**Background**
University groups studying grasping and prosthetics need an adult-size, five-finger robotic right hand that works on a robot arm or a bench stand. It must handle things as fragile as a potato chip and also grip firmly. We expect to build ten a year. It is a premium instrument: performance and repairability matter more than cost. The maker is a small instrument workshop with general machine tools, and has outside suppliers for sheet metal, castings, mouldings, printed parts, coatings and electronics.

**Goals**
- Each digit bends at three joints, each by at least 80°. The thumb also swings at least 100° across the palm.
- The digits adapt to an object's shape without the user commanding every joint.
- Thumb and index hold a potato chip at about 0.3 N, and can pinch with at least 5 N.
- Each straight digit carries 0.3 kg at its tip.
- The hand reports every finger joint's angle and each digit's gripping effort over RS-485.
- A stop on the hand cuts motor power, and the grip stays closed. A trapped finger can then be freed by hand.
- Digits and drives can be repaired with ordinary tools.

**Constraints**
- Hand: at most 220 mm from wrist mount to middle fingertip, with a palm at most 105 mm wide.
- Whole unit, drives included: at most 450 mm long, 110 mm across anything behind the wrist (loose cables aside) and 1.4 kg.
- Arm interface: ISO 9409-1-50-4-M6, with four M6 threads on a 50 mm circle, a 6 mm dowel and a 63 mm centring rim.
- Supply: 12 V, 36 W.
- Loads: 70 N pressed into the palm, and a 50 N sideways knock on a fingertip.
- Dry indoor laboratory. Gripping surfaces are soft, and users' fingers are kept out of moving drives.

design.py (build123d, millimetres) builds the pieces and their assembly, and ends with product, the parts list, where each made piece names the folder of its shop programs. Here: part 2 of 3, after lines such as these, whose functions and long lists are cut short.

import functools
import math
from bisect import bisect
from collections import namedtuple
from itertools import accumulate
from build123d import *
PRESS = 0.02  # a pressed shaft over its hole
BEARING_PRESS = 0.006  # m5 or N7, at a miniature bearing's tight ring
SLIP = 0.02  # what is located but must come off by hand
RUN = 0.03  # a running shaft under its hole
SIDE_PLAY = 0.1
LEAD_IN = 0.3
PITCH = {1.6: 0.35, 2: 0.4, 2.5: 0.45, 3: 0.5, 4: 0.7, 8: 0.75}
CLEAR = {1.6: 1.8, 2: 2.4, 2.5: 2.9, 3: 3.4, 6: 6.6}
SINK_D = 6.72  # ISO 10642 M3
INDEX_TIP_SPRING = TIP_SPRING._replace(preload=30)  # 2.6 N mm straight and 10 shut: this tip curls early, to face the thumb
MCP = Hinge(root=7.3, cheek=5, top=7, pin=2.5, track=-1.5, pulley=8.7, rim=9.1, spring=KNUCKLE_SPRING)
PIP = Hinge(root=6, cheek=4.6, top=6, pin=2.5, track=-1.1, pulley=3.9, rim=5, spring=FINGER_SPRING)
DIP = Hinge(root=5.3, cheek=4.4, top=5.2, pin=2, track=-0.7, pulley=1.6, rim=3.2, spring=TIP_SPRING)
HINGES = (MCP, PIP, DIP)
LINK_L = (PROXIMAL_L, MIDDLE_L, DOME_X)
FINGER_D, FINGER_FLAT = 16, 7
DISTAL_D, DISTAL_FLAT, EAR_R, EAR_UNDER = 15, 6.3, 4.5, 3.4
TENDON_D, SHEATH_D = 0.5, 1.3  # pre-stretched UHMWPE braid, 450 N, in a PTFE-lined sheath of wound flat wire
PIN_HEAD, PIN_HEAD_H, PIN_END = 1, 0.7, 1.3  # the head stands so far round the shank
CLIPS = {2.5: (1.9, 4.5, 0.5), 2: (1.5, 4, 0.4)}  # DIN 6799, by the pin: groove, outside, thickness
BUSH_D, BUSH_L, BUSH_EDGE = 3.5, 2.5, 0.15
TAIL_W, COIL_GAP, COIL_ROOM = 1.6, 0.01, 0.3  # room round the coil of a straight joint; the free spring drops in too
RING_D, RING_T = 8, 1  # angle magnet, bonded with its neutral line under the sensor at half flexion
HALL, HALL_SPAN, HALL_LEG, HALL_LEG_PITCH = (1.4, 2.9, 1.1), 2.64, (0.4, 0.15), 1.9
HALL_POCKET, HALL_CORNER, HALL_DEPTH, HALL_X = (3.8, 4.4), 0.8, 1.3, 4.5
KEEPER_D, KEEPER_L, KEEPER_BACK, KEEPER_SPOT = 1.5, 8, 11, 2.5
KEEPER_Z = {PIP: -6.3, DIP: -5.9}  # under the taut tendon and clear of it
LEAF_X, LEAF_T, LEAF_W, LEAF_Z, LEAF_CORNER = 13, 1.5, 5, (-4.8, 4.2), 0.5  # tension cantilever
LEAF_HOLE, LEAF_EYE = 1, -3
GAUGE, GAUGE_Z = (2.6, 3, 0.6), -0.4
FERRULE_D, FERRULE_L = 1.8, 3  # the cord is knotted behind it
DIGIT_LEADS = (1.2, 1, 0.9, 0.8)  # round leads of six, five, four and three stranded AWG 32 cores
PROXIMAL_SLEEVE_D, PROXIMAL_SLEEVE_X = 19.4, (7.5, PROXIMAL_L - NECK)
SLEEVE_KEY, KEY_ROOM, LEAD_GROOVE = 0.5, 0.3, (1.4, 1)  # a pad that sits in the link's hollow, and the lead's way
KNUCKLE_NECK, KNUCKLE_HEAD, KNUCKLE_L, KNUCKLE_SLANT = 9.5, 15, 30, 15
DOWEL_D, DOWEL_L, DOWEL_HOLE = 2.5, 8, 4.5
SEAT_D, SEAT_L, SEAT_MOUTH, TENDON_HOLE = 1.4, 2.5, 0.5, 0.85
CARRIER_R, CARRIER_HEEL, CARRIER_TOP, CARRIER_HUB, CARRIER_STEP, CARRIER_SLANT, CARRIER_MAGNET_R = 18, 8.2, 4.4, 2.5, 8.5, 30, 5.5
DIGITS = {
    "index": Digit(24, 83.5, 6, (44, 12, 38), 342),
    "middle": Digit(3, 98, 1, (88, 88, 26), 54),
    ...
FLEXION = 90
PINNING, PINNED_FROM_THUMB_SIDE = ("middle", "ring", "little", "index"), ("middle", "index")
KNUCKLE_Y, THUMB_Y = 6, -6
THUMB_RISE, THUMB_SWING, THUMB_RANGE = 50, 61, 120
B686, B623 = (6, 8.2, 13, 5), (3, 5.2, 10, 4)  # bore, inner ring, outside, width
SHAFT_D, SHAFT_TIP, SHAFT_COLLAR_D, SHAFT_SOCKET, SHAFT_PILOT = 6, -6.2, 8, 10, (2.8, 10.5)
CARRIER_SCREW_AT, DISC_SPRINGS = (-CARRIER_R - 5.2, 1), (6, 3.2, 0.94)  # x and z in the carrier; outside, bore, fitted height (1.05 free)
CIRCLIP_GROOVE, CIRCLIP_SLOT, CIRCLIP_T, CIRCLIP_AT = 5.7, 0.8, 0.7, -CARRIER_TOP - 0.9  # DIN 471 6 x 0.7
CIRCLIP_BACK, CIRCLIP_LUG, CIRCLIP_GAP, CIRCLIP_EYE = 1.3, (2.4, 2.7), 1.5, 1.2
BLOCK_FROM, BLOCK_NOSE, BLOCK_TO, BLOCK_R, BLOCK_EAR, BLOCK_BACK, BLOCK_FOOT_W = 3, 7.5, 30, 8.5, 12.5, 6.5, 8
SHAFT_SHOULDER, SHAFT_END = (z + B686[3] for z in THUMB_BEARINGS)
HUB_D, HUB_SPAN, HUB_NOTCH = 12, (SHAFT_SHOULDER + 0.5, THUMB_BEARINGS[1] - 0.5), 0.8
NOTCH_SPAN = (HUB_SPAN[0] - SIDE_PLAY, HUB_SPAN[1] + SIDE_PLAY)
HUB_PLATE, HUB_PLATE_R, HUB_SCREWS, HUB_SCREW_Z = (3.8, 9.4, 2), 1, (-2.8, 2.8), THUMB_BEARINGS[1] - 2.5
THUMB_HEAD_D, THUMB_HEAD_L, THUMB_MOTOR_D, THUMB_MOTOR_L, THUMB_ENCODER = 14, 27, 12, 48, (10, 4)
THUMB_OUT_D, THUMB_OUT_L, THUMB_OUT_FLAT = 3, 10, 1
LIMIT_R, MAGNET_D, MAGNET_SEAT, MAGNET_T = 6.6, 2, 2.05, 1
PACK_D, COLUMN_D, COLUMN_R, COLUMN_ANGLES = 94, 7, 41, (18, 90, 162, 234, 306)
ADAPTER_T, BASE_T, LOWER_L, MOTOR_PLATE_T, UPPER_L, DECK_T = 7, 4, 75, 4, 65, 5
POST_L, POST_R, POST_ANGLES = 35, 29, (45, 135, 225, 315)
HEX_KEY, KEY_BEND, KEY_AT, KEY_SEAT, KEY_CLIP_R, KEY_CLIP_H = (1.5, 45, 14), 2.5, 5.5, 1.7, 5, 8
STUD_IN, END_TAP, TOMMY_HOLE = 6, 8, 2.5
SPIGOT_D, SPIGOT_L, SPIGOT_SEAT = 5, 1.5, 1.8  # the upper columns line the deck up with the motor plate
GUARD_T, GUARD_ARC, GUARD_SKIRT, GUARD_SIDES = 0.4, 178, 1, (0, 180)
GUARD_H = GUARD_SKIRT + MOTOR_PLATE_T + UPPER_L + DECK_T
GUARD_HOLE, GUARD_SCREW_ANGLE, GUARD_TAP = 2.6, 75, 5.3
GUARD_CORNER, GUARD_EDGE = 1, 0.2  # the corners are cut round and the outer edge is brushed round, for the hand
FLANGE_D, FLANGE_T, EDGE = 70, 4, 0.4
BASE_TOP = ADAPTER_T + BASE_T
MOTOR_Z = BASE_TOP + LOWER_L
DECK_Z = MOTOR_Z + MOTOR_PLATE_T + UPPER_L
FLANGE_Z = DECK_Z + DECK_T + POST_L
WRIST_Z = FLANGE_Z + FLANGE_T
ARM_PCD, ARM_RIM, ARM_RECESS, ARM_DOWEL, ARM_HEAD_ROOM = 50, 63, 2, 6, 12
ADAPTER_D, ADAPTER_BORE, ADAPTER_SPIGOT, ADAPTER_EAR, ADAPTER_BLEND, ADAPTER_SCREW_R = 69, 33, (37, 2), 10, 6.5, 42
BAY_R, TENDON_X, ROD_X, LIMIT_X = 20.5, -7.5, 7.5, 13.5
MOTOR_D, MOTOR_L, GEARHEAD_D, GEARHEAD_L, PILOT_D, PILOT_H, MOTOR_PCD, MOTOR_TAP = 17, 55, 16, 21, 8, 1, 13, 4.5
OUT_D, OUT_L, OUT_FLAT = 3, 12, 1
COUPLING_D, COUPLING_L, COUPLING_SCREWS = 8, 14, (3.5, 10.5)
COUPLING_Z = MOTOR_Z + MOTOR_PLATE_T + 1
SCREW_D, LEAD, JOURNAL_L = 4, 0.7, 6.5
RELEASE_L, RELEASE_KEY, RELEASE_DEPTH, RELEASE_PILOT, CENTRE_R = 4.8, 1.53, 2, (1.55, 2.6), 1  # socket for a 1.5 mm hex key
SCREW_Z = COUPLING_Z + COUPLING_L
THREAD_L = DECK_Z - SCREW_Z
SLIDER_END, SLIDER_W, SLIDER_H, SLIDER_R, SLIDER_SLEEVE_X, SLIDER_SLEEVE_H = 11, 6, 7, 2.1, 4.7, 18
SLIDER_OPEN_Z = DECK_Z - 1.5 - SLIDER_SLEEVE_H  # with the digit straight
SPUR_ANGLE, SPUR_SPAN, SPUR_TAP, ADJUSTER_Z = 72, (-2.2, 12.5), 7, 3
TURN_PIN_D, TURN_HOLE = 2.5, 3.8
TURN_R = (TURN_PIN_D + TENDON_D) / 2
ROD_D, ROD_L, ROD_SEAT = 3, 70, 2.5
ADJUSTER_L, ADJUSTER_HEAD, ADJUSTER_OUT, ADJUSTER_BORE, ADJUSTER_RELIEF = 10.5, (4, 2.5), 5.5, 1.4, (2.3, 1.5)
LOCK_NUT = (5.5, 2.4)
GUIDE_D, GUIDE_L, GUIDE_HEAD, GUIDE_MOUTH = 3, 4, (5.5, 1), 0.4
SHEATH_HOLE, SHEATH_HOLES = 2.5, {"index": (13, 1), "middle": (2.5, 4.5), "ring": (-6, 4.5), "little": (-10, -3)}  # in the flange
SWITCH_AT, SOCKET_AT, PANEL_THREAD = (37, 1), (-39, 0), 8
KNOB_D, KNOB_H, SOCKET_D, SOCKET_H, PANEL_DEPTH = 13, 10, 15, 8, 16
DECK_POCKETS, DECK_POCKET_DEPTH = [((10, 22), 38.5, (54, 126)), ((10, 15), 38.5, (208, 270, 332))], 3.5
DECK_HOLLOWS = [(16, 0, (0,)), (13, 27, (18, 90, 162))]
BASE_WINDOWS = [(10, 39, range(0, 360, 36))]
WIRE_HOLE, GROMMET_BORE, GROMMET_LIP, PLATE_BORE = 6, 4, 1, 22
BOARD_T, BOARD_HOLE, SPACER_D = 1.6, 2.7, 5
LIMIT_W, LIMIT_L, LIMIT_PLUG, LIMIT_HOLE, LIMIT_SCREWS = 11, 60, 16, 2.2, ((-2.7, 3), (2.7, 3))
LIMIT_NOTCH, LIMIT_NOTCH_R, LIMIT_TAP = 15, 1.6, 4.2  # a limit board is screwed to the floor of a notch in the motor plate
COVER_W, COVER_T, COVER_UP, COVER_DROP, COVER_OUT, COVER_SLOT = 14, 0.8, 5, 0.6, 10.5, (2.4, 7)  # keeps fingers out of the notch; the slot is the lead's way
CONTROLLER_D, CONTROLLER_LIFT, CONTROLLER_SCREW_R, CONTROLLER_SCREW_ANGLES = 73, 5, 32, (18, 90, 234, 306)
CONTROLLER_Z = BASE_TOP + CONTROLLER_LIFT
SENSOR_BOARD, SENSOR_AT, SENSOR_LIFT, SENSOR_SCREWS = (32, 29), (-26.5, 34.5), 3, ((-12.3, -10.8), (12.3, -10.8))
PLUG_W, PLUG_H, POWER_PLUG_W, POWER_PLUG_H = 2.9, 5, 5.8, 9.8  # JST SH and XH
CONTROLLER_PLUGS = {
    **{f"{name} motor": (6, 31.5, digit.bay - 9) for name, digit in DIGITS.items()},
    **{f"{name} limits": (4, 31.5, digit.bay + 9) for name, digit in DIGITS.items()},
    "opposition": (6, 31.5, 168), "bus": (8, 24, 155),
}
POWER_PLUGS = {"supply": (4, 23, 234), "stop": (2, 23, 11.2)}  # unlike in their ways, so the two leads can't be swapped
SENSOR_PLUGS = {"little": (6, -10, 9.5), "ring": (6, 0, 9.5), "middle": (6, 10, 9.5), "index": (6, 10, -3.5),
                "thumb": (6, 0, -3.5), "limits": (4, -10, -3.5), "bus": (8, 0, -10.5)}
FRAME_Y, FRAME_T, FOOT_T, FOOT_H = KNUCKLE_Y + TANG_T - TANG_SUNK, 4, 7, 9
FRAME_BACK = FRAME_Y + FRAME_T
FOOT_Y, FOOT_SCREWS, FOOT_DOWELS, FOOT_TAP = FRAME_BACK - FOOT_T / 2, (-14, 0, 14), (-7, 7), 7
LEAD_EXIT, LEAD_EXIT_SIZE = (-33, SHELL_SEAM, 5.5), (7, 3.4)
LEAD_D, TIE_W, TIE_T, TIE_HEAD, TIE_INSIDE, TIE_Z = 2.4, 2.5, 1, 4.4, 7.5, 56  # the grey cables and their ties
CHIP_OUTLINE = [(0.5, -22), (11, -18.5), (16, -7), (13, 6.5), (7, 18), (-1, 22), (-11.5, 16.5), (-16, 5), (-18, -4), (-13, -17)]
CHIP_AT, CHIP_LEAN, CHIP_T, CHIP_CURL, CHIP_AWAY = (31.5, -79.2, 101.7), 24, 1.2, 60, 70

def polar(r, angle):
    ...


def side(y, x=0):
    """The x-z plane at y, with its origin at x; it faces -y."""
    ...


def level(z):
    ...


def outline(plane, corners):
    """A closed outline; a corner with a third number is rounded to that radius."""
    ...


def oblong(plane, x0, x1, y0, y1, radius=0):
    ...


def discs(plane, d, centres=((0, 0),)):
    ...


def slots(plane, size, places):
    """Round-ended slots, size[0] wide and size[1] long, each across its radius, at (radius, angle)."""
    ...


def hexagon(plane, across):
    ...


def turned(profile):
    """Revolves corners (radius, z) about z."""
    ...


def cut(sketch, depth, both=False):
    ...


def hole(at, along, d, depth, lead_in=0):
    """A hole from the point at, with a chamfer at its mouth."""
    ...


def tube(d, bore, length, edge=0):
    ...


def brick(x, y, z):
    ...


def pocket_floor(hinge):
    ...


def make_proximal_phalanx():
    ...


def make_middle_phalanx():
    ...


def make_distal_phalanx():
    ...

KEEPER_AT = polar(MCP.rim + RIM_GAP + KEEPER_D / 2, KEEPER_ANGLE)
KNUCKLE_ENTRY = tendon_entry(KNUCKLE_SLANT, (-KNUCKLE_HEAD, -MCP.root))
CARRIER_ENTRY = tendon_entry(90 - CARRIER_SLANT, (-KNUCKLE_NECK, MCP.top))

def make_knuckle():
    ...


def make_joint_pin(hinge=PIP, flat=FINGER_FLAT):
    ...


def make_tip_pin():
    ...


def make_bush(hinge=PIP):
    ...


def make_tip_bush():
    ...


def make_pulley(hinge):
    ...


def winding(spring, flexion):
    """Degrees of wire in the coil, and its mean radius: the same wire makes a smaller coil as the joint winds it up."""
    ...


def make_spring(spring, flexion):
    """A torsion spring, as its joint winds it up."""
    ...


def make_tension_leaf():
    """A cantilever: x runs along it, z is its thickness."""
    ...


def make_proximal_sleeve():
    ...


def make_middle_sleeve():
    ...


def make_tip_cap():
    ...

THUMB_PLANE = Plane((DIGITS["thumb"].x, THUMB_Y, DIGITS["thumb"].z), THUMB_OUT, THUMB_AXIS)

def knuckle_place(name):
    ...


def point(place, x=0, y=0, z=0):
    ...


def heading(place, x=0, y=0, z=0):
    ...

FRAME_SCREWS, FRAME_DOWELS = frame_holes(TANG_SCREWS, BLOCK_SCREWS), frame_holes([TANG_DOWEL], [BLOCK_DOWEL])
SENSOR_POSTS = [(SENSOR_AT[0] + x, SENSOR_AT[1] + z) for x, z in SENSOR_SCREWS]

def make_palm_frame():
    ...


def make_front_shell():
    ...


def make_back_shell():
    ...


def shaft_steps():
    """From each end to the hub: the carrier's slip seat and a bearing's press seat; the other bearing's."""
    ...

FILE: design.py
def make_thumb_shaft():
    outer, inner = shaft_steps()
    with BuildPart() as part:
        turned([(0, SHAFT_TIP), *outer, *inner[::-1], (0, SHAFT_END)])
        revolve(oblong(Plane.XZ, CIRCLIP_GROOVE / 2, SHAFT_D, CIRCLIP_AT, CIRCLIP_AT + CIRCLIP_SLOT), Axis.Z, mode=Mode.SUBTRACT)
        hole((0, 0, SHAFT_END), (0, 0, -1), *SHAFT_PILOT)
        hole((0, 0, SHAFT_END), (0, 0, -1), THUMB_OUT_D, SHAFT_SOCKET)
        cut(oblong(side(0), HUB_NOTCH, HUB_D, *NOTCH_SPAN), HUB_D, both=True)
        for y in HUB_SCREWS:
            hole((HUB_NOTCH, y, HUB_SCREW_Z), (-1, 0, 0), 1.6, HUB_D)
    return part.part


def make_hub_plate():
    wide, long, thick = HUB_PLATE
    with BuildPart() as part:
        extrude(oblong(Plane.XY, -wide / 2, wide / 2, -long / 2, long / 2, HUB_PLATE_R), amount=thick)
        cut(discs(Plane.XY, CLEAR[1.6], [(0, y) for y in HUB_SCREWS]), thick)
    return part.part


# ================================================================ wrist and drive pack
BAYS = [digit.bay for digit in DIGITS.values()]
COLUMNS = [polar(COLUMN_R, a) for a in COLUMN_ANGLES]
POSTS = [polar(POST_R, a) for a in POST_ANGLES]
REAR_POSTS, FRONT_POSTS = POSTS[:2], POSTS[2:]
CONTROLLER_SCREWS = [polar(CONTROLLER_SCREW_R, a) for a in CONTROLLER_SCREW_ANGLES]
ARM_SCREWS = [polar(ARM_PCD / 2, a) for a in (45, 135, 225, 315)]
ARM_PIN = polar(ARM_PCD / 2, 180)
ADAPTER_SCREWS = [polar(ADAPTER_SCREW_R, a) for a in BAYS]
WIRE_HOLES = [SWITCH_AT, SOCKET_AT]


def in_bays(x, y=0):
    return [tuple(Vector(BAY_R + x, y).rotate(Axis.Z, a))[:2] for a in BAYS]


MOTOR_SCREWS = in_bays(0, MOTOR_PCD / 2) + in_bays(0, -MOTOR_PCD / 2)
GUARD_Z = MOTOR_Z - GUARD_SKIRT
GUARD_ROWS = (MOTOR_Z + MOTOR_PLATE_T / 2 - GUARD_Z, DECK_Z + DECK_T / 2 - GUARD_Z)
GUARD_SCREWS = [middle + way * GUARD_SCREW_ANGLE for middle in GUARD_SIDES for way in (1, -1)]


def rim_holes(thick):
    """Mouth and direction of the guard screws' holes in a plate's rim."""
    return [((*polar(PACK_D / 2, a), thick / 2), (*polar(-1, a), 0)) for a in GUARD_SCREWS]


def limit_holes():
    """The same for the limit boards' screws, in the floors of the motor plate's notches."""
    return [((*at, MOTOR_PLATE_T / 2), (*polar(-1, a), 0)) for y, _ in LIMIT_SCREWS for at, a in zip(in_bays(LIMIT_X, y), BAYS)]


def limit_notches():
    with BuildSketch() as sketch:
        for a in BAYS:
            add(oblong(Plane.XY, BAY_R + LIMIT_X, PACK_D / 2 + 2, -LIMIT_NOTCH / 2, LIMIT_NOTCH / 2, LIMIT_NOTCH_R), rotation=a)
    return sketch.sketch


def deck_pockets():
    return [*[slots(Plane.XY, size, [(r, a) for a in angles]) for size, r, angles in DECK_POCKETS], *round_windows(DECK_HOLLOWS)]


def round_windows(rows):
    return [discs(Plane.XY, d, [polar(r, a) for a in angles]) for d, r, angles in rows]


def column_seats(z, way):
    """Reamed, with room for the reamer's end."""
    for centre in COLUMNS:
        hole((*centre, z), (0, 0, way), SPIGOT_D, SPIGOT_SEAT, LEAD_IN)
        hole((*centre, z), (0, 0, way), SPIGOT_D - 0.2, SPIGOT_SEAT + 0.5)


def make_wrist_flange():
    with BuildPart() as part:
        add(tube(FLANGE_D, 0, FLANGE_T, EDGE))
        cut(discs(Plane.XY, CLEAR[3], FRONT_POSTS + [(x, FOOT_Y) for x in FOOT_SCREWS]), FLANGE_T)
        for centre in REAR_POSTS:  # countersunk, for the back shell to slide over
            hole((*centre, FLANGE_T), (0, 0, -1), CLEAR[3], FLANGE_T, (SINK_D - CLEAR[3]) / 2)
        for x in FOOT_DOWELS:
            hole((x, FOOT_Y, FLANGE_T), (0, 0, -1), DOWEL_D + SLIP, FLANGE_T, LEAD_IN)
        for centre in SHEATH_HOLES.values():
            hole((*centre, FLANGE_T), (0, 0, -1), SHEATH_HOLE, FLANGE_T, EDGE)
            hole((*centre, 0), (0, 0, 1), SHEATH_HOLE, FLANGE_T, EDGE)
    return part.part


def make_deck():
    with BuildPart() as part:
        add(tube(PACK_D, 0, DECK_T, EDGE))
        for d, centres in ((CLEAR[3], COLUMNS), (3, POSTS), (PANEL_THREAD, [SWITCH_AT, SOCKET_AT]), (GUIDE_D, in_bays(TENDON_X)), (CLEAR[6], in_bays(0))):
            cut(discs(Plane.XY, d, centres), DECK_T)
        for screw, rod in zip(in_bays(0), in_bays(ROD_X)):
            hole((*screw, 0), (0, 0, 1), B623[2] + SLIP, B623[3], LEAD_IN)
            hole((*rod, 0), (0, 0, 1), ROD_D + RUN, DECK_T, LEAD_IN)
        column_seats(0, 1)
        for pockets in deck_pockets():
            cut(pockets, DECK_POCKET_DEPTH)
        for mouth in rim_holes(DECK_T):
            hole(*mouth, 2, GUARD_TAP)
    return part.part


def make_motor_plate():
    with BuildPart() as part:
        add(tube(PACK_D, PLATE_BORE, MOTOR_PLATE_T, EDGE))
        for d, centres in ((CLEAR[3], COLUMNS), (PILOT_D, in_bays(0)), (CLEAR[2], MOTOR_SCREWS), (WIRE_HOLE, WIRE_HOLES)):
            cut(discs(Plane.XY, d, centres), MOTOR_PLATE_T)
        for centre in in_bays(ROD_X):
            hole((*centre, MOTOR_PLATE_T), (0, 0, -1), ROD_D - PRESS, MOTOR_PLATE_T, LEAD_IN)
        column_seats(MOTOR_PLATE_T, -1)
        cut(limit_notches(), MOTOR_PLATE_T)
        for mouths, depth in ((rim_holes(MOTOR_PLATE_T), GUARD_TAP), (limit_holes(), LIMIT_TAP)):
            for mouth in mouths:
                hole(*mouth, 2, depth)
    return part.part


def make_guard():
    """One of two halves that keep fingers out of the screws and sliders"""
    with BuildPart() as part:
        start = Plane.XZ.rotated((0, 0, -GUARD_ARC / 2))
        revolve(oblong(start, PACK_D / 2, PACK_D / 2 + GUARD_T, 0, GUARD_H), Axis.Z, GUARD_ARC)
        fillet(part.edges().group_by(SortBy.LENGTH)[0], GUARD_CORNER)
        fillet(part.faces().sort_by(SortBy.AREA)[-1].edges(), GUARD_EDGE)
        for z in GUARD_ROWS:
            for way in (1, -1):
                hole((0, 0, z), (*polar(1, way * GUARD_SCREW_ANGLE), 0), GUARD_HOLE, PACK_D)
    return part.part


def adapter_outline():
    """A ring with an ear under each of the base plate's screws."""
    with BuildSketch() as sketch:
        Circle(ADAPTER_D / 2)
        for a in BAYS:
            with Locations(polar(ADAPTER_SCREW_R / 2, a)):
                SlotCenterToCenter(ADAPTER_SCREW_R, ADAPTER_EAR, rotation=a)
        fillet([v for v in sketch.vertices() if math.hypot(v.X, v.Y) < ADAPTER_D / 2 + 0.1 and abs(v.Y) > 0.1], ADAPTER_BLEND)
    return sketch.sketch


def make_arm_adapter():
    """Is bolted to the arm by itself, with four M6 x 12; the pack then goes on its spigot"""
    with BuildPart() as part:
        extrude(adapter_outline(), amount=ADAPTER_T)
        extrude(discs(level(ADAPTER_T), ADAPTER_SPIGOT[0] - 2 * SLIP), amount=ADAPTER_SPIGOT[1])
        chamfer(part.edges().sort_by(Axis.Z)[-1], EDGE)
        hole((0, 0, 0), (0, 0, 1), ARM_RIM, ARM_RECESS, EDGE)
        for d, centres in ((ADAPTER_BORE, [(0, 0)]), (CLEAR[6], ARM_SCREWS), (ARM_DOWEL, [ARM_PIN]), (3, ADAPTER_SCREWS)):
            cut(discs(Plane.XY, d, centres), BASE_TOP)
    return part.part


def make_base_plate():
    with BuildPart() as part:
        add(tube(PACK_D, ADAPTER_SPIGOT[0], BASE_T, EDGE))
        for d, centres in ((ARM_HEAD_ROOM, ARM_SCREWS), (CLEAR[3], ADAPTER_SCREWS), (2.5, CONTROLLER_SCREWS)):
            cut(discs(Plane.XY, d, centres), BASE_T)
        for windows in round_windows(BASE_WINDOWS):
            cut(windows, BASE_T)
        for centre in COLUMNS:
            hole((*centre, 0), (0, 0, 1), CLEAR[3], BASE_T, (SINK_D - CLEAR[3]) / 2)
    return part.part


def pillar_end(spigot):
    """Corners (radius, how far past the pillar's shoulder) from its end face to its side."""
    r, pilot = COLUMN_D / 2, (SPIGOT_D - SLIP) / 2
    return [(pilot - LEAD_IN, spigot), (pilot, spigot - LEAD_IN), (pilot, 0)] * bool(spigot) + [(r - LEAD_IN, 0), (r, -LEAD_IN)]


def pillar(length, spigot=0):
    """A round pillar, tapped M3 at both ends."""
    end = pillar_end(spigot)
    with BuildPart() as part:
        turned([(0, -spigot), *[(r, -z) for r, z in end], *[(r, length + z) for r, z in end[::-1]], (0, length + spigot)])
        hole((0, 0, length + spigot), (0, 0, -1), 3, END_TAP + spigot)
        hole((0, 0, -spigot), (0, 0, 1), 3, END_TAP + spigot)
    return part.part


def make_wrist_post():
    return pillar(POST_L)


def make_key_clip():
    """Is pressed on a wrist post, and holds the hex key beside it"""
    with BuildPart() as part:
        extrude(oblong(Plane.XY, -KEY_CLIP_R, KEY_CLIP_R, -KEY_CLIP_R, KEY_AT + 2, KEY_CLIP_R - 1), amount=KEY_CLIP_H)
        cut(discs(Plane.XY, COLUMN_D - PRESS), KEY_CLIP_H)
        cut(discs(Plane.XY, KEY_SEAT, [(0, KEY_AT)]), KEY_CLIP_H)
    return part.part


def make_upper_column():
    with BuildPart() as part:
        add(pillar(UPPER_L, SPIGOT_L))
        hole((COLUMN_D / 2, 0, UPPER_L / 2), (-1, 0, 0), TOMMY_HOLE, COLUMN_D)
    return part.part


def make_lower_column():
    return pillar(LOWER_L)


def make_coupling():
    with BuildPart() as part:
        add(tube(COUPLING_D, OUT_D, COUPLING_L, LEAD_IN))
        for z in COUPLING_SCREWS:
            hole((0, COUPLING_D / 2, z), (0, -1, 0), 2.5, COUPLING_D / 2)
    return part.part


def make_lead_screw():
    """M4, 0.7 mm lead, self-locking; its upper end takes a hex key under the flange, to let go without power."""
    r, journal, seat, top = SCREW_D / 2, (OUT_D - SLIP) / 2, (B623[0] + BEARING_PRESS) / 2, THREAD_L + RELEASE_L
    with BuildPart() as part:
        turned([(0, -JOURNAL_L), (journal - LEAD_IN, -JOURNAL_L), (journal, LEAD_IN - JOURNAL_L), (journal, 0), (r, 0), (r, THREAD_L),
                (seat, THREAD_L), (seat, top - LEAD_IN), (seat - LEAD_IN, top), (0, top)])
        hole((0, 0, top), (0, 0, -1), *RELEASE_PILOT, CENTRE_R - RELEASE_PILOT[0] / 2)
        cut(hexagon(level(top), RELEASE_KEY), -RELEASE_DEPTH)
        cut(oblong(level(-1), -r, r, OUT_FLAT, r), -JOURNAL_L)
    return part.part


SPUR = Pos(TENDON_X, 0, 0) * Rot(0, 0, SPUR_ANGLE)  # x runs from the tendon out along the adjuster


def slider_outline():
    half, (back, end) = SLIDER_W / 2, SPUR_SPAN
    crotch, heel = half / math.tan(math.radians(SPUR_ANGLE / 2)), point(SPUR, back, half)
    nose = [(*tuple(point(SPUR, end, y))[:2], 0.5) for y in (-half, half)]
    return outline(Plane.XY, [(SLIDER_END, -half, 1.5), (SLIDER_END, half, 1.5), (TENDON_X + crotch, half, SLIDER_R), *nose,
                              (heel.X, heel.Y, 1), (TENDON_X, -half, 1)])


def make_slider():
    with BuildPart() as part:
        extrude(slider_outline(), amount=SLIDER_SLEEVE_H)
        cut(oblong(level(SLIDER_H), -20, SLIDER_SLEEVE_X, -20, 20), SLIDER_SLEEVE_H)
        for d, at in ((SCREW_D, (0, 0, 0)), (ROD_D + RUN, (ROD_X, 0, 0)), (TURN_HOLE, point(SPUR, TURN_R))):
            hole(at, (0, 0, 1), d, SLIDER_SLEEVE_H)
        hole(point(SPUR, TURN_R, SLIDER_W / 2, ADJUSTER_Z + TURN_R), heading(SPUR, y=-1), TURN_PIN_D - PRESS, SLIDER_W)
        for d, depth in ((3, SPUR_TAP), (ADJUSTER_BORE, SPUR_SPAN[1] - TURN_R)):
            hole(point(SPUR, SPUR_SPAN[1], 0, ADJUSTER_Z), heading(SPUR, x=-1), d, depth)
        hole((SLIDER_END, 0, SLIDER_H / 2), (-1, 0, 0), MAGNET_SEAT, MAGNET_T)
    return part.part


def make_adjuster():
    """A hollow screw that takes up the tendon's slack."""
    (head, high), neck, wide = ADJUSTER_HEAD, ADJUSTER_RELIEF[0] / 2, ADJUSTER_RELIEF[1]
    with BuildPart() as part:
        extrude(hexagon(Plane.XY.rotated((0, 0, 30)), head), amount=-high)
        turned([(0, 0), (neck, 0), (neck, wide), (1.5, wide), (1.5, ADJUSTER_L - 0.4), (1.1, ADJUSTER_L), (0, ADJUSTER_L)])
        cut(discs(Plane.XY, ADJUSTER_BORE), ADJUSTER_L, both=True)
    return part.part


def make_tendon_guide():
    """The sheath seats in its head, in line with the slider, and holds the cord clear of the bore; the pull keeps the head down on the deck."""
    (head, high), r = GUIDE_HEAD, (GUIDE_D + PRESS) / 2
    with BuildPart() as part:
        turned([(0, -GUIDE_L), (r - LEAD_IN, -GUIDE_L), (r, LEAD_IN - GUIDE_L), (r, 0), (head / 2, 0), (head / 2, high), (0, high)])
        hole((0, 0, high), (0, 0, -1), SEAT_D, SEAT_L, SEAT_MOUTH)
        hole((0, 0, -GUIDE_L), (0, 0, 1), TENDON_HOLE, GUIDE_L, GUIDE_MOUTH)
    return part.part


# ================================================================ boards
def make_controller_board():
    with BuildPart() as part:
        extrude(discs(Plane.XY, CONTROLLER_D), amount=BOARD_T)
        cut(discs(Plane.XY, BOARD_HOLE, CONTROLLER_SCREWS), BOARD_T)
    return part.part


def make_sensor_board():
    with BuildPart() as part:
        add(brick(*SENSOR_BOARD, BOARD_T))
        cut(discs(Plane.XY, BOARD_HOLE, SENSOR_SCREWS), BOARD_T)
    return part.part


def make_notch_cover():
    """A bent sheet under a limit board's screws; x and y as on the board, z outward from its face."""
    low, (wide, start) = -COVER_DROP, COVER_SLOT
    angle = [(0, low, 2 * COVER_T), (COVER_OUT, low), (COVER_OUT, low + COVER_T), (COVER_T, low + COVER_T, COVER_T), (COVER_T, COVER_UP), (0, COVER_UP)]
    with BuildPart() as part:
        extrude(outline(Plane((0, 0, 0), (0, 0, 1), (-1, 0, 0)), angle), amount=COVER_W / 2, both=True)
        cut(oblong(side(0), -wide / 2, wide / 2, start, COVER_OUT + 2, 1), 2, both=True)
        cut(discs(Plane.XY, LIMIT_HOLE, LIMIT_SCREWS), COVER_T)
    return part.part


def make_limit_board():
    with BuildPart() as part:
        extrude(oblong(Plane.XY, -LIMIT_W / 2, LIMIT_W / 2, 0, LIMIT_L), amount=BOARD_T)
        cut(discs(Plane.XY, LIMIT_HOLE, LIMIT_SCREWS), BOARD_T)
    return part.part


# ================================================================ bought parts
def shank(d, length):
    return [(d / 2, 0.12 * d - length), (0.38 * d, -length), (0, -length)]


def make_cap_screw(d, length):
    head, key = {1.6: (3, 1.5), 2: (3.8, 1.5), 2.5: (4.5, 2), 3: (5.5, 2.5)}[d]
    with BuildPart() as part:
        turned([(0, d), (head / 2 - 0.08 * d, d), (head / 2, 0.9 * d), (head / 2, 0), (d / 2, 0), *shank(d, length)])
        cut(hexagon(level(d), key), -0.55 * d)
    return part.part


def make_button_screw(d, length):
    head, high, key = {2.5: (4.7, 1.4, 1.5), 3: (5.7, 1.65, 2)}[d]
    with BuildPart() as part:
        turned([(0, high), (0.63 * key, high), (head / 2, 0.5, 0.6), (head / 2, 0), (d / 2, 0), *shank(d, length)])
        cut(hexagon(level(high), key), -1)
    return part.part


def make_sunk_screw(length):
    with BuildPart() as part:
        turned([(0, 0), (SINK_D / 2, 0), (1.5, 1.5 - SINK_D / 2), *shank(3, length)])
        cut(hexagon(Plane.XY, 2), -1.3)
    return part.part


def make_set_screw(d, length):
    with BuildPart() as part:
        turned([(0, 0), (d / 2, 0), *shank(d, length)])
        cut(hexagon(Plane.XY, {2: 0.9, 2.5: 1.3, 3: 1.5}[d]), -0.39 * length)
    return part.part


def make_shell_screw():
    with BuildPart() as part:
        turned([(0, 1.8), (2.1, 1.8, 0.9), (2.1, 0), (1.1, 0), (1.1, -11.2), (0.2, -13), (0, -13)])
        cut(slots(level(1.8), (0.5, 2.2), [(0, 0), (0, 90)]), -1)
    return part.part


def make_hex_key():
    """The long arm runs toward -y, the short one toward -x."""
    across, long, short = HEX_KEY
    with BuildPart() as part:
        extrude(hexagon(side(0, KEY_BEND), across), amount=long - KEY_BEND)
        revolve(hexagon(side(0, KEY_BEND), across), Axis.Z, 90)
        extrude(hexagon(Plane((0, KEY_BEND, 0), (0, 1, 0), (1, 0, 0)), across), amount=KEY_BEND - short)
    return part.part


def make_lock_nut():
    with BuildPart() as part:
        extrude(hexagon(Plane.XY, LOCK_NUT[0]), amount=LOCK_NUT[1])
        cut(discs(Plane.XY, 3), LOCK_NUT[1])
    return part.part


def make_clip(hinge):
    groove, across, thick = CLIPS[hinge.pin]
    mouth = groove / 2 - 0.15
    with BuildPart() as part:
        add(tube(across, groove, thick))
        cut(outline(Plane.XY, [(0, -mouth), (mouth, -mouth), (across, -1.4), (across, 1.4), (mouth, mouth), (0, mouth)]), thick)
        cut(discs(Plane.XY, 0.6 * groove, [polar(groove / 2, a) for a in (115, -115)]), thick)
    return part.part


def make_circlip():
    """Sprung into its groove, with its gap toward -y."""
    inner, (wide, high) = CIRCLIP_GROOVE / 2, CIRCLIP_LUG
    across = (CIRCLIP_GAP + wide) / 2
    down = math.sqrt((inner + high - CIRCLIP_EYE) ** 2 - across ** 2)
    with BuildPart() as part:
        with BuildSketch():
            with Locations((0, 0.2 * CIRCLIP_BACK)):
                Circle(inner + 0.8 * CIRCLIP_BACK)
            with Locations((-across, -0.6 * inner), (across, -0.6 * inner)):
                Rectangle(wide, inner + high, align=(Align.CENTER, Align.MAX))
            Circle(inner + high, mode=Mode.INTERSECT)
            Circle(inner, mode=Mode.SUBTRACT)
            Rectangle(CIRCLIP_GAP, inner + 2 * high, align=(Align.CENTER, Align.MAX), mode=Mode.SUBTRACT)
            with Locations((-across, -down), (across, -down)):
                Circle(CIRCLIP_EYE / 2, mode=Mode.SUBTRACT)
        extrude(amount=CIRCLIP_T)
    return part.part


def make_hall_sensor():
    wide, thick = HALL_LEG
    with BuildPart() as part:
        add(brick(*HALL))
        for way, y in ((1, 0), (-1, HALL_LEG_PITCH / 2), (-1, -HALL_LEG_PITCH / 2)):
            extrude(oblong(Plane.XY, 0, way * HALL_SPAN / 2, y - wide / 2, y + wide / 2), amount=thick)
    return part.part


def ball_track(sizes, play=0):
    _, inner, _, width = sizes
    return oblong(Plane.XZ, inner / 2 - 0.3 - play, inner / 2 + 0.3, 0.35 * width - play, 0.65 * width + play)


def make_inner_ring(sizes):
    with BuildPart() as part:
        add(tube(sizes[1], sizes[0], sizes[3]))
        revolve(ball_track(sizes, 0.05), Axis.Z, mode=Mode.SUBTRACT)
    return part.part


def make_outer_ring(sizes):
    with BuildPart() as part:
        add(tube(sizes[2], sizes[1] + 0.1, sizes[3], 0.15))
        revolve(ball_track(sizes), Axis.Z)
    return part.part


def make_flexion_motor():
    """Planetary head, motor and encoder; z = 0 is the mounting face."""
    with BuildPart() as part:
        turned([(0, PILOT_H), ((PILOT_D - RUN) / 2, PILOT_H), ((PILOT_D - RUN) / 2, 0), (GEARHEAD_D / 2, 0), (GEARHEAD_D / 2, -GEARHEAD_L),
                (MOTOR_D / 2, -GEARHEAD_L), (MOTOR_D / 2, 3 - MOTOR_L), (7.5, 3 - MOTOR_L), (7.5, -MOTOR_L, 0.5), (0, -MOTOR_L)])
        hole((0, 0, PILOT_H), (0, 0, -1), OUT_D + 0.1, 5.1)
        cut(discs(Plane.XY, 2, [(0, MOTOR_PCD / 2), (0, -MOTOR_PCD / 2)]), -MOTOR_TAP)
    return part.part


def make_thumb_motor():
    """Planetary head, motor and encoder; z = 0 is the head's face."""
    gears, motor, encoder, rear = THUMB_HEAD_D / 2, THUMB_MOTOR_D / 2, THUMB_ENCODER[0] / 2, THUMB_ENCODER[1] - THUMB_MOTOR_L
    with BuildPart() as part:
        turned([(0, 0), (gears, 0, 0.2), (gears, -THUMB_HEAD_L), (motor, -THUMB_HEAD_L), (motor, rear), (encoder, rear), (encoder, -THUMB_MOTOR_L, 0.5),
                (0, -THUMB_MOTOR_L)])
        hole((0, 0, 0), (0, 0, -1), THUMB_OUT_D + 0.1, 4.1)
    return part.part


def make_output(d, length, flat):
    """A gearmotor's shaft, with its flat toward +y."""
    with BuildPart() as part:
        extrude(discs(level(-4), d - 0.01), amount=length + 4)
        cut(oblong(level(length), -d, d, flat, d), -0.6 * length)
    return part.part


def make_stop_switch():
    with BuildPart() as part:
        turned([(0, KNOB_H), (KNOB_D / 2, KNOB_H, 0.8), (KNOB_D / 2, 4), (3, 4), (3, 1.5), (5.5, 1.5), (5.5, 0), (PANEL_THREAD / 2, 0),
                (PANEL_THREAD / 2, -DECK_T - 1), (3.4, -DECK_T - 1), (3.4, -PANEL_DEPTH), (0, -PANEL_DEPTH)])
    return part.part


def make_supply_socket():
    with BuildPart() as part:
        turned([(0, 2), (3.2, 2), (3.2, SOCKET_H), (SOCKET_D / 2, SOCKET_H, 2.5), (SOCKET_D / 2, 0), (PANEL_THREAD / 2, 0),
                (PANEL_THREAD / 2, -DECK_T - 1), (3.4, -DECK_T - 1), (3.4, -PANEL_DEPTH), (0, -PANEL_DEPTH)])
        extrude(discs(level(2), 1, [polar(1.7, a) for a in (20, 160, 230, 310)]), amount=4)
    return part.part


def make_grommet():
    bore, neck, lip, top = GROMMET_BORE / 2, WIRE_HOLE / 2, WIRE_HOLE / 2 + GROMMET_LIP, MOTOR_PLATE_T
    with BuildPart() as part:
        turned([(bore, -GROMMET_LIP), (lip, -GROMMET_LIP, 0.6), (lip, 0), (neck, 0), (neck, top), (lip, top), (lip, top + GROMMET_LIP, 0.6), (bore, top + GROMMET_LIP)])
    return part.part


def make_tie(bundle):
    """A cable tie drawn tight round circles (x, y, diameter), with its head on the +x side."""
    with BuildSketch() as held:
        for x, y, across in bundle:
            with Locations((x, y)):
                Circle(across / 2)
        make_hull()
    with BuildSketch() as strap:
        add(held.sketch)
        offset(amount=TIE_T)
    head = max(x + across / 2 for x, _, across in bundle) + TIE_T / 2
    with BuildPart() as part:
        extrude(strap.sketch, amount=TIE_W / 2, both=True)
        extrude(oblong(Plane.XY, head, head + TIE_HEAD - TIE_T, -TIE_HEAD / 2, TIE_HEAD / 2), amount=TIE_HEAD / 2, both=True)
        cut(held.sketch, TIE_W, both=True)
    return part.part

def make_plug(length, width=PLUG_W, height=PLUG_H):
    """A keyed wire-to-board socket with its plug."""
    with BuildPart() as part:
        add(brick(length, width, height - 0.8))
        add(brick(length - 1, width - 0.8, height))
    return part.part


def make_potato_chip():
    with BuildPart() as part:
        with BuildSketch(side(0)):
            with BuildLine():
                Spline(*CHIP_OUTLINE, periodic=True)
            make_face()
        extrude(amount=10, both=True)
        with BuildSketch():
            with Locations((0, -CHIP_CURL)):
                Circle(CHIP_CURL + CHIP_T / 2)
                Circle(CHIP_CURL - CHIP_T / 2, mode=Mode.SUBTRACT)
        extrude(amount=30, both=True, mode=Mode.INTERSECT)
    return part.part


# ================================================================ places
WRIST = Pos(0, 0, WRIST_Z)
BLOCK = WRIST * THUMB_PLANE.location
SHAFT = BLOCK * Rot(0, 0, -THUMB_SWING)
FLIP = Rot(180, 0, 0)
CONTROLLER = Pos(0, 0, CONTROLLER_Z)
JOINT_NAMES, LINK_NAMES = ("MCP", "PIP", "DIP"), ("proximal", "middle", "distal")
FLATS = (FINGER_FLAT, FINGER_FLAT, DISTAL_FLAT)

# fixed and moving: the frames of the two links at the pin; on and moves: their bodies
Pivot = namedtuple("Pivot", "digit k hinge spring flexion fixed moving on moves")


def pivots(name):
    place, body = WRIST * knuckle_place(name), "thumb carrier" if name == "thumb" else "frame"
    for k, flexion in enumerate(DIGITS[name].pose):
        spring = INDEX_TIP_SPRING if (name, HINGES[k]) == ("index", DIP) else HINGES[k].spring
        pivot = Pivot(name, k, HINGES[k], spring, flexion, place, place * Rot(0, flexion, 0), body, f"{name} {LINK_NAMES[k]}")
        yield pivot
        place, body = pivot.moving * Pos(LINK_L[k], 0, 0), pivot.moves


CHAIN = {name: list(pivots(name)) for name in DIGITS}
PIVOTS = [pivot for chain in CHAIN.values() for pivot in chain]
PULLED = {name: sum(p.hinge.pulley * math.radians(p.flexion) for p in chain) for name, chain in CHAIN.items()}
BAY = {name: Rot(0, 0, digit.bay) * Pos(BAY_R, 0, 0) for name, digit in DIGITS.items()}
SLIDER = {name: BAY[name] * Pos(0, 0, SLIDER_OPEN_Z - PULLED[name]) for name in DIGITS}
LIMIT = {name: BAY[name] * Plane((LIMIT_X, 0, MOTOR_Z + MOTOR_PLATE_T / 2 - LIMIT_SCREWS[0][1]), (0, 1, 0), (1, 0, 0)).location for name in DIGITS}


def on_pin(y):
    """Lays a piece's z along the pin, from y."""
    return Pos(0, y, 0) * Rot(-90, 0, 0)


def in_palm(x, y, z, facing=-1):
    return WRIST * Pos(x, y, z) * Rot(-90 * facing, 0, 0)


def spring_place(pivot):
    """The coil lies off the pin by what it has shrunk, with tail and leg on their faces."""
    spring = pivot.spring
    shrunk = spring.coil / 2 - winding(spring, pivot.flexion)[1]
    ahead = shrunk * math.tan(math.radians(spring.dip + pivot.flexion) / 2)
    return pivot.fixed * Pos(ahead, 0, shrunk) * on_pin(pocket_floor(pivot.hinge) + spring.wire / 2 + COIL_GAP)


def spring_name(pivot):
    return f"{pivot.spring.name} spring at {pivot.flexion}"


def springs(spring, flexion):
    wound = make_spring(spring, flexion)
    return [spring_place(p) * wound for p in PIVOTS if (p.spring, p.flexion) == (spring, flexion)]


def pinned_from_thumb_side(pivot):
    return pivot.k == 0 and pivot.digit in PINNED_FROM_THUMB_SIDE


def pin_place(pivot):
    """The pin goes in along y."""
    return pivot.moving * Rot(0, 0, 180 * pinned_from_thumb_side(pivot))


def keeper_place(pivot):
    x, z = (-KEEPER_BACK, KEEPER_Z[pivot.hinge]) if pivot.k else KEEPER_AT
    return pivot.fixed * Pos(x, 0, z) * on_pin(-KEEPER_L / 2 if pivot.k else SIDE_PLAY - MCP.cheek)


def along_spur(out):
    """Lays a piece's z along the adjuster, toward the slider, from so far outside the spur's end."""
    return SPUR * Pos(SPUR_SPAN[1] + out, 0, ADJUSTER_Z) * Rot(0, -90, 0)


def round_controller(radius, angle):
    return CONTROLLER * Pos(*polar(radius, angle), BOARD_T) * Rot(0, 0, angle + 90)


SENSOR = in_palm(SENSOR_AT[0], FRAME_Y - SENSOR_LIFT, SENSOR_AT[1])
# each plug: its piece, its board, its place
PLUGS = {
    **{name: (f"Plug {ways} way", "Controller board-1", round_controller(r, a)) for name, (ways, r, a) in CONTROLLER_PLUGS.items()},
    **{name: (f"Power plug {ways} way", "Controller board-1", round_controller(r, a)) for name, (ways, r, a) in POWER_PLUGS.items()},
    **{f"palm {name}": (f"Plug {ways} way", "Sensor board-1", SENSOR * Pos(x, y, 0) * (FLIP if name in DIGITS else Pos(0, 0, BOARD_T)))
       for name, (ways, x, y) in SENSOR_PLUGS.items()},
    **{f"{name} strip": ("Plug 4 way", f"Limit board-{n}", LIMIT[name] * Pos(0, LIMIT_PLUG, BOARD_T)) for n, name in enumerate(DIGITS, 1)},
}


def plugs(piece, shape):
    return [place * shape for kind, _, place in PLUGS.values() if kind == piece]


# ================================================================ cables
UP, DOWN, HERE = (0, 0, 1), (0, 0, -1), Location()
SHEATH_WAYS = {"index": [(20.5, 5, 41), (20, 5.5, 31), (16, 3.5, 13)], "middle": [(0, 2.5, 71.5), (-4, 4, 45.5), (-4.5, 4, 36.5), (-1.5, 4, 17.5)],
               "ring": [(-17.5, 2, 68.5), (-15, 2.5, 54), (-10, 3, 27), (-6.5, 3.5, 6.5)], "little": [(-33.5, 2, 51), (-20.5, 0, 28.5), (-11.5, -2, 10)]}
# x and z of the digits' leads behind the frame; the thumb's then comes forward through the lowest window
LEAD_WAYS = {"index": [(-13.8, 32.8), (-2, 42), (7, 49), (14.8, 58)], "middle": [(-15, 46.8), (-5, 66)], "ring": [(-24.4, 46.4), (-20.4, 54), (-22.3, 68)],
             "little": [(-37.4, 47), (-40.5, 58)], "thumb": [(-24.3, 28.7), (-15.5, 19.8), (-2, 17.5)]}
# a slack loop for the swing, then round the block's nose, above the carrier's heel
THUMB_LEAD_WAY, CARRIER_LEAD_AT = [(5, 11.5, 16), (10, 7, 11.5), (17, 7, 11.5), (20, 7, 20), (23, 3, 29.5)], (-3, -9, -1)
BOW_BACK, BOW_SLANT = 0.7, 0.4  # a shut joint's bow crosses the pin's end just behind its axis, and slants back in to its sensor
LEAD_RUN = (PROXIMAL_SLEEVE_X[1], 20, 11)  # a lead lies straight along each link as far as this
LEAD_Y = FRAME_BACK + 1.2
# degrees by which the taut tendon rises as it leaves each pulley, on the tangent to the next
TENDON_RISE = [*(math.degrees(math.asin((a.pulley - b.pulley) / length)) for a, b, length in zip(HINGES, HINGES[1:], LINK_L)), 0]
THUMB_SHEATH_WAY = [(36, -8, 6), (45.5, -9.5, -10.5), (45, -12, -20.5), (34.5, -14, -27.5), (4, -13.5, -30.5)]
# the two grey cables: inside the palm, then outside
MOTOR_CABLE_WAY = ([(-33.5, -6.5, 54), (-33, -7, 37), (-23, -5, 25), (-21.5, 3, 17)],
                   [(-40.5, 7, -3), (-45, 7, -14), (-56, 7, -24), (-61, 6, -36), (-60, 5, -102), (-48, 6.5, -127)])
BUS_CABLE_WAY = ([(-31.5, -9.5, 21), (-30.5, -9.5, 12), (-22.5, -1.5, 10.5), (-22, 7, 13.3)],
                 [(-38, 11, -2), (-40.5, 11, -12), (-46.5, 12, -23), (-54, 13, -36), (-56, 2, -102), (-46, 3, -126)])
# One tie inside the shells can't pass their slot; the other holds both cables to a column.
PALM_TIE = WRIST * Plane(LEAD_EXIT, (0, -1, 0), (1, 0, 1)).offset(TIE_INSIDE).location
COLUMN_TIE = Pos(*COLUMNS[2], TIE_Z) * Rot(0, 0, COLUMN_ANGLES[2] - 90)
PALM_BUNDLE = [(1.15, 0, LEAD_D), (-1.15, 0, LEAD_D)]
COLUMN_BUNDLE = [(-4.5, 1.15, LEAD_D), (-4.5, -1.15, LEAD_D), (0, 0, COLUMN_D)]


def station(body, place, at, way=None):
    return body, point(place, *at), heading(place, *way) if way else None


def through_palm(way):
    return [station("frame", WRIST, at) for at in way]


def plug_end(name, way):
    *_, place = PLUGS[name]
    return station("frame", place, (0, 0, POWER_PLUG_H if name in POWER_PLUGS else PLUG_H), way)


def rounded(vector):
    return [round(v, 4) for v in vector]


def cable(d, finish, stations):
    """A station without a direction takes the one between its neighbours."""
    through = []
    for k, (body, at, way) in enumerate(stations):
        if way is None:
            way = ((stations[k + 1][1] - at).normalized() + (at - stations[k - 1][1]).normalized()).normalized()
        through.append([body, rounded(at), rounded(way)])
    return {"d": d, "finish": finish, "through": through}


def sheath(name):
    """In one length from its seat on the deck to the one in the knuckle. A finger's slants through the flange; the thumb's loops outside the palm, for its swing."""
    first, (seat, way, _) = CHAIN[name][0], CARRIER_ENTRY if name == "thumb" else KNUCKLE_ENTRY
    start = [station("frame", BAY[name], (TENDON_X, 0, DECK_Z + DECK_T + GUIDE_HEAD[1] - deep), UP) for deep in (SEAT_L, 0)]
    end = [station(first.on, first.fixed, seat + way * deep, tuple(way)) for deep in (0, SEAT_L)]
    between = THUMB_SHEATH_WAY if name == "thumb" else [*SHEATH_WAYS[name], (*SHEATH_HOLES[name], -FLANGE_T / 2)]
    return [*start, *through_palm(between[::-1]), *end]


def tendon(name):
    """From the knot behind the adjuster, round the slider's pin and once round each of the three pulleys, to the knot behind the tension leaf."""
    slider, spur, knot = f"{name} slider", SLIDER[name] * SPUR, SPUR_SPAN[1] + ADJUSTER_OUT + ADJUSTER_HEAD[1] + FERRULE_L
    way = [*[station(slider, spur, (x, 0, ADJUSTER_Z), (-1, 0, 0)) for x in (knot, TURN_R)], station(slider, spur, (0, 0, ADJUSTER_Z + TURN_R), UP)]
    way += sheath(name)
    for p in CHAIN[name]:
        entry = TENDON_RISE[p.k - 1] if p.k else CARRIER_SLANT - 90 if name == "thumb" else -KNUCKLE_SLANT
        for turn in (entry, 30, 100, 175, 275, 320, 360 + TENDON_RISE[p.k]):
            (c, s), across = polar(1, turn), p.hinge.track + TENDON_D * (min(max(turn, 0) / 175, 1) - 0.5)
            body, place = (p.on, p.fixed) if turn < 270 else (p.moves, p.moving)
            way.append(station(body, place, (p.hinge.pulley * s, across, -p.hinge.pulley * c), (c, 0, s)))
    return way + [station(p.moves, p.moving, (x, 0, LEAF_EYE), (1, 0, 0)) for x in (LEAF_X, LEAF_X + LEAF_T + FERRULE_L)]


def sensor_leads(name):
    """A round lead in the sleeves' grooves, potted with each sensor in turn. It crosses a joint in a loose bow over the pin's end, so one length serves at every angle."""
    first, ahead, (bend, *behind) = CHAIN[name][0], (1, 0, 0), [Vector(x, LEAD_Y, z) for x, z in LEAD_WAYS[name]]
    way = [plug_end(f"palm {name}", UP), station("frame", WRIST, bend, tuple(behind[0] - bend)), *through_palm(behind)]
    if name == "thumb":
        way += [*through_palm(THUMB_LEAD_WAY), station(first.on, first.fixed, CARRIER_LEAD_AT)]
    else:
        way += [station(first.on, first.fixed, (-12.5, -6, LEAD_Y - KNUCKLE_Y), ahead), station(first.on, first.fixed, (-6, -8, 5))]
    for p, d in zip(CHAIN[name], DIGIT_LEADS):
        flat, pin = FLATS[p.k], PIN_END if pinned_from_thumb_side(p) else PIN_HEAD_H
        shut = p.flexion / FLEXION
        bow = station(p.moves, p.fixed * Rot(0, p.flexion / 2, 0), (-BOW_BACK * shut, -flat - pin - d, 0))
        yield d, way + [bow, station(p.moves, p.moving, (HALL_X, -flat - d / 3, 0), (1, 0.4, -BOW_SLANT * shut))]
        way = [station(p.moves, p.moving, (x, -flat - LEAD_GROOVE[1] / 2, 0), ahead) for x in (HALL_X, LEAD_RUN[p.k])]
    yield DIGIT_LEADS[-1], way + [station(p.moves, p.moving, (LEAF_X + LEAF_T + GAUGE[2], -y / 2, GAUGE_Z), (0, 1, 0)) for y in (LEAF_W, GAUGE[1])]


def motor_lead(name):
    return [station("frame", BAY[name], (5.5, -2, MOTOR_Z - MOTOR_L), DOWN), plug_end(f"{name} motor", DOWN)]


def limit_lead(name):
    return [plug_end(f"{name} strip", UP), *[station("frame", LIMIT[name], (0, y, 10), (0, -1, 0)) for y in (LIMIT_PLUG - 4, 0)], plug_end(f"{name} limits", DOWN)]


def panel_lead(at, over, plug):
    """It hangs slack, and bows aside for the socket key that sets an adjuster."""
    return [station("frame", HERE, (*at, DECK_Z + DECK_T - PANEL_DEPTH), DOWN), station("frame", HERE, (math.copysign(43, at[0]), at[1], DECK_Z - 28), DOWN),
            *[station("frame", HERE, (*at, MOTOR_Z + z), DOWN) for z in (MOTOR_PLATE_T + 2, -2)], station("frame", HERE, over), plug_end(plug, DOWN)]


def grey_cable(k, start, ways, plug):
    return cable(LEAD_D, "#8c8a94 plastic", [
        start, *through_palm(ways[0]), *[station("frame", PALM_TIE, (*PALM_BUNDLE[k][:2], z), DOWN) for z in (0, -TIE_INSIDE)],
        *through_palm(ways[1]), station("frame", COLUMN_TIE, (*COLUMN_BUNDLE[k][:2], 0), DOWN), plug_end(plug, DOWN)])


def swing_limit_lead(angle):
    """Along the block's side, and round its nose."""
    turns = (150, 120, 90) if angle < 150 else (165, 187)
    return [plug_end("palm limits", UP), *through_palm([(-33, -2, 29.5), (-20, 0, 27), (-6, 0, 17)]),
            *[station("frame", BLOCK, (*polar(BLOCK_R + 4, a), BLOCK_NOSE - 2)) for a in turns],
            station("frame", BLOCK, (*polar(LIMIT_R + 0.7, angle), BLOCK_FROM + HALL_DEPTH / 2), (*polar(-1, angle), 0))]


def named(piece, *numbers):
    return [f"{piece}-{n}" for n in numbers]


def first(piece, count):
    return named(piece, *range(1, count + 1))


def thread(d, start, end, male=False):
    return {"male": male, "d": d, "pitch": PITCH[d], "from": list(start), "to": list(end)}


# ================================================================ assembly
if __name__ == "__main__":
    proximal, middle, distal, knuckle = make_proximal_phalanx(), make_middle_phalanx(), make_distal_phalanx(), make_knuckle()
    proximal_sleeve, middle_sleeve, cap = make_proximal_sleeve(), make_middle_sleeve(), make_tip_cap()
    joint_pin, tip_pin, clip, tip_clip = make_joint_pin(), make_tip_pin(), make_clip(PIP), make_clip(DIP)
    bush, tip_bush, leaf, turn_pin = make_bush(), make_tip_bush(), make_tension_leaf(), tube(TURN_PIN_D, 0, SLIDER_W, 0.2)
    pulleys = [make_pulley(hinge) for hinge in HINGES]
    ring_magnet, magnet, hall, gauge = tube(RING_D, BUSH_D + 0.1, RING_T), tube(MAGNET_D, 0, MAGNET_T, 0.1), make_hall_sensor(), brick(*GAUGE)
    keeper, dowel, rod = tube(KEEPER_D, 0.9, KEEPER_L, 0.1), tube(DOWEL_D, 0, DOWEL_L, 0.2), tube(ROD_D, 0, ROD_L, 0.3)
    ferrule, guide, adjuster, lock_nut = tube(FERRULE_D, TENDON_D + 0.05, FERRULE_L), make_tendon_guide(), make_adjuster(), make_lock_nut()
    motor, output, coupling = make_flexion_motor(), make_output(OUT_D, OUT_L, OUT_FLAT), make_coupling()
    lead_screw, slider, limit_board, grommet = make_lead_screw(), make_slider(), make_limit_board(), make_grommet()
    post, upper_column, lower_column, guard = make_wrist_post(), make_upper_column(), make_lower_column(), make_guard()
    post_stud, column_stud, m2x5 = make_set_screw(3, 2 * STUD_IN), make_set_screw(3, 2 * STUD_IN + MOTOR_PLATE_T), make_cap_screw(2, 5)
    inner_623, outer_623, inner_686, outer_686 = make_inner_ring(B623), make_outer_ring(B623), make_inner_ring(B686), make_outer_ring(B686)
    m2x8, m3x10, m3x12, sunk_screw = make_cap_screw(2, 8), make_cap_screw(3, 10), make_cap_screw(3, 12), make_sunk_screw(10)
    short_button, long_button, shell_screw, coupling_screw = make_button_screw(2.5, 8), make_button_screw(2.5, 10), make_shell_screw(), make_set_screw(2.5, 3)
    long_spacer, short_spacer = tube(SPACER_D, BOARD_HOLE, CONTROLLER_LIFT), tube(SPACER_D, BOARD_HOLE, SENSOR_LIFT)
    notch_cover, m2x6 = make_notch_cover(), make_cap_screw(2, 6)

    links = [[chain[k].moving for chain in CHAIN.values()] for k in range(3)]
    leaves = [at * Plane((LEAF_X + LEAF_T, 0, 0), (0, 0, 1), (-1, 0, 0)).location for at in links[2]]
    bays, sliders, deck_top = BAY.values(), SLIDER.values(), DECK_Z + DECK_T
    on_flat, hub_screw = SHAFT * Pos(THUMB_OUT_FLAT, 0, HUB_SCREW_Z) * Rot(0, 90, 0), make_cap_screw(1.6, 6)
    on_heel = CHAIN["thumb"][0].fixed * Pos(CARRIER_SCREW_AT[0], 0, CARRIER_SCREW_AT[1]) * on_pin(MCP.cheek)
    chip_place = WRIST * Pos(*CHIP_AT) * Rot(-CHIP_LEAN, 0, 0)

    assembly = Compound(children=[
        make_arm_adapter(),  # Arm adapter-1
        Pos(0, 0, ADAPTER_T) * make_base_plate(),  # Base plate-1
        *[Pos(*at, BASE_TOP) * m3x10 for at in ADAPTER_SCREWS],  # Adapter screw
        *[Pos(*at, BASE_TOP) * lower_column for at in COLUMNS],  # Lower column
        *[Pos(*at, ADAPTER_T) * FLIP * sunk_screw for at in COLUMNS],  # Sunk screw
        *[Pos(*at, BASE_TOP) * long_spacer for at in CONTROLLER_SCREWS],  # Controller spacer
        CONTROLLER * make_controller_board(),  # Controller board-1
        *[CONTROLLER * Pos(*at, BOARD_T) * long_button for at in CONTROLLER_SCREWS],  # Controller screw
        Pos(0, 0, MOTOR_Z) * make_motor_plate(),  # Motor plate-1
        *[Pos(*at, MOTOR_Z) * grommet for at in WIRE_HOLES],  # Grommet
        *[at * Pos(0, 0, MOTOR_Z) * motor for at in bays],  # Flexion motor
        *[at * Pos(0, 0, MOTOR_Z) * output for at in bays],  # Flexion motor shaft
        *[Pos(*at, MOTOR_Z + MOTOR_PLATE_T) * m2x8 for at in MOTOR_SCREWS],  # Motor screw
        *[at * Pos(0, 0, COUPLING_Z) * coupling for at in bays],  # Coupling
        *[at * Pos(0, 0, COUPLING_Z + z) * on_pin(OUT_FLAT + 3) * coupling_screw for at in bays for z in COUPLING_SCREWS],  # Coupling screw
        *[at * Pos(0, 0, SCREW_Z) * lead_screw for at in bays],  # Lead screw
        *[at * Pos(0, 0, DECK_Z) * inner_623 for at in bays],  # Screw bearing inner
        *[at * Pos(0, 0, DECK_Z) * outer_623 for at in bays],  # Screw bearing outer
        *[at * Pos(ROD_X, 0, DECK_Z + ROD_SEAT - ROD_L) * rod for at in bays],  # Guide rod
        *[at * slider for at in sliders],  # Slider
        *[at * SPUR * Pos(TURN_R, 0, ADJUSTER_Z + TURN_R) * on_pin(-SLIDER_W / 2) * turn_pin for at in sliders],  # Turning pin
        *[at * along_spur(ADJUSTER_OUT) * adjuster for at in sliders],  # Adjuster
        *[at * along_spur(LOCK_NUT[1]) * lock_nut for at in sliders],  # Lock nut
        *[at * along_spur(ADJUSTER_OUT + ADJUSTER_HEAD[1] + FERRULE_L) * ferrule for at in sliders],  # Ferrule
        *[at * Pos(SLIDER_END, 0, SLIDER_H / 2) * Rot(0, -90, 0) * magnet for at in sliders],  # Limit magnet
        *[at * limit_board for at in LIMIT.values()],  # Limit board
        *[at * Pos(0, 0, BOARD_T) * notch_cover for at in LIMIT.values()],  # Notch cover
        *[at * Pos(*screw, BOARD_T + COVER_T) * m2x6 for at in LIMIT.values() for screw in LIMIT_SCREWS],  # Limit screw
        *[Pos(*at, MOTOR_Z + MOTOR_PLATE_T) * upper_column for at in COLUMNS],  # Upper column
        *[Pos(*at, MOTOR_Z + MOTOR_PLATE_T + STUD_IN) * column_stud for at in COLUMNS],  # Column stud
        Pos(0, 0, DECK_Z) * make_deck(),  # Deck-1
        *[Pos(*at, deck_top) * m3x12 for at in COLUMNS],  # Deck screw
        *[Pos(0, 0, GUARD_Z) * Rot(0, 0, a) * guard for a in GUARD_SIDES],  # Guard
        *[Rot(0, 0, a) * Pos(PACK_D / 2 + GUARD_T, 0, GUARD_Z + z) * Rot(0, 90, 0) * m2x5 for a in GUARD_SCREWS for z in GUARD_ROWS],  # Guard screw
        Pos(*SWITCH_AT, deck_top) * make_stop_switch(),  # Stop switch-1
        Pos(*SOCKET_AT, deck_top) * make_supply_socket(),  # Supply socket-1
        *[at * Pos(TENDON_X, 0, deck_top) * guide for at in bays],  # Tendon guide
        *[Pos(*at, deck_top) * post for at in POSTS],  # Wrist post
        *[Pos(*at, deck_top + STUD_IN) * post_stud for at in POSTS],  # Post stud
        Pos(*POSTS[0], deck_top) * make_key_clip(),  # Key clip-1
        Pos(POSTS[0][0] - KEY_BEND, POSTS[0][1] + KEY_AT, deck_top + HEX_KEY[2] - KEY_BEND) * Plane((0, 0, 0), (0, 0, 1), (0, 1, 0)).location * make_hex_key(),  # Hex key-1
        Pos(0, 0, FLANGE_Z) * make_wrist_flange(),  # Wrist flange-1
        *[Pos(*at, WRIST_Z) * sunk_screw for at in REAR_POSTS],  # Sunk screw
        *[Pos(*at, WRIST_Z) * m3x10 for at in FRONT_POSTS],  # Flange screw
        *[Pos(x, FOOT_Y, FLANGE_Z) * FLIP * m3x10 for x in FOOT_SCREWS],  # Flange screw
        WRIST * make_palm_frame(),  # Palm frame-1
        *[in_palm(x, FRAME_BACK, z) * dowel for x, z in FRAME_DOWELS],  # Dowel
        *[Pos(x, FOOT_Y, FLANGE_Z) * dowel for x in FOOT_DOWELS],  # Dowel
        *[in_palm(x, FRAME_BACK, z, 1) * short_button for x, z in FRAME_SCREWS],  # Frame screw
        *[in_palm(x, FRAME_Y, z) * short_spacer for x, z in SENSOR_POSTS],  # Sensor spacer
        SENSOR * make_sensor_board(),  # Sensor board-1
        *[SENSOR * Pos(*at, BOARD_T) * short_button for at in SENSOR_SCREWS],  # Frame screw
        *plugs("Plug 4 way", make_plug(6)),  # Plug 4 way
        *plugs("Plug 6 way", make_plug(8)),  # Plug 6 way
        *plugs("Plug 8 way", make_plug(10)),  # Plug 8 way
        *plugs("Power plug 2 way", make_plug(7.4, POWER_PLUG_W, POWER_PLUG_H)),  # Power plug 2 way
        *plugs("Power plug 4 way", make_plug(12.4, POWER_PLUG_W, POWER_PLUG_H)),  # Power plug 4 way
        PALM_TIE * make_tie(PALM_BUNDLE),  # Palm tie-1
        COLUMN_TIE * make_tie(COLUMN_BUNDLE),  # Column tie-1
        WRIST * make_front_shell(),  # Front shell-1
        WRIST * make_back_shell(),  # Back shell-1
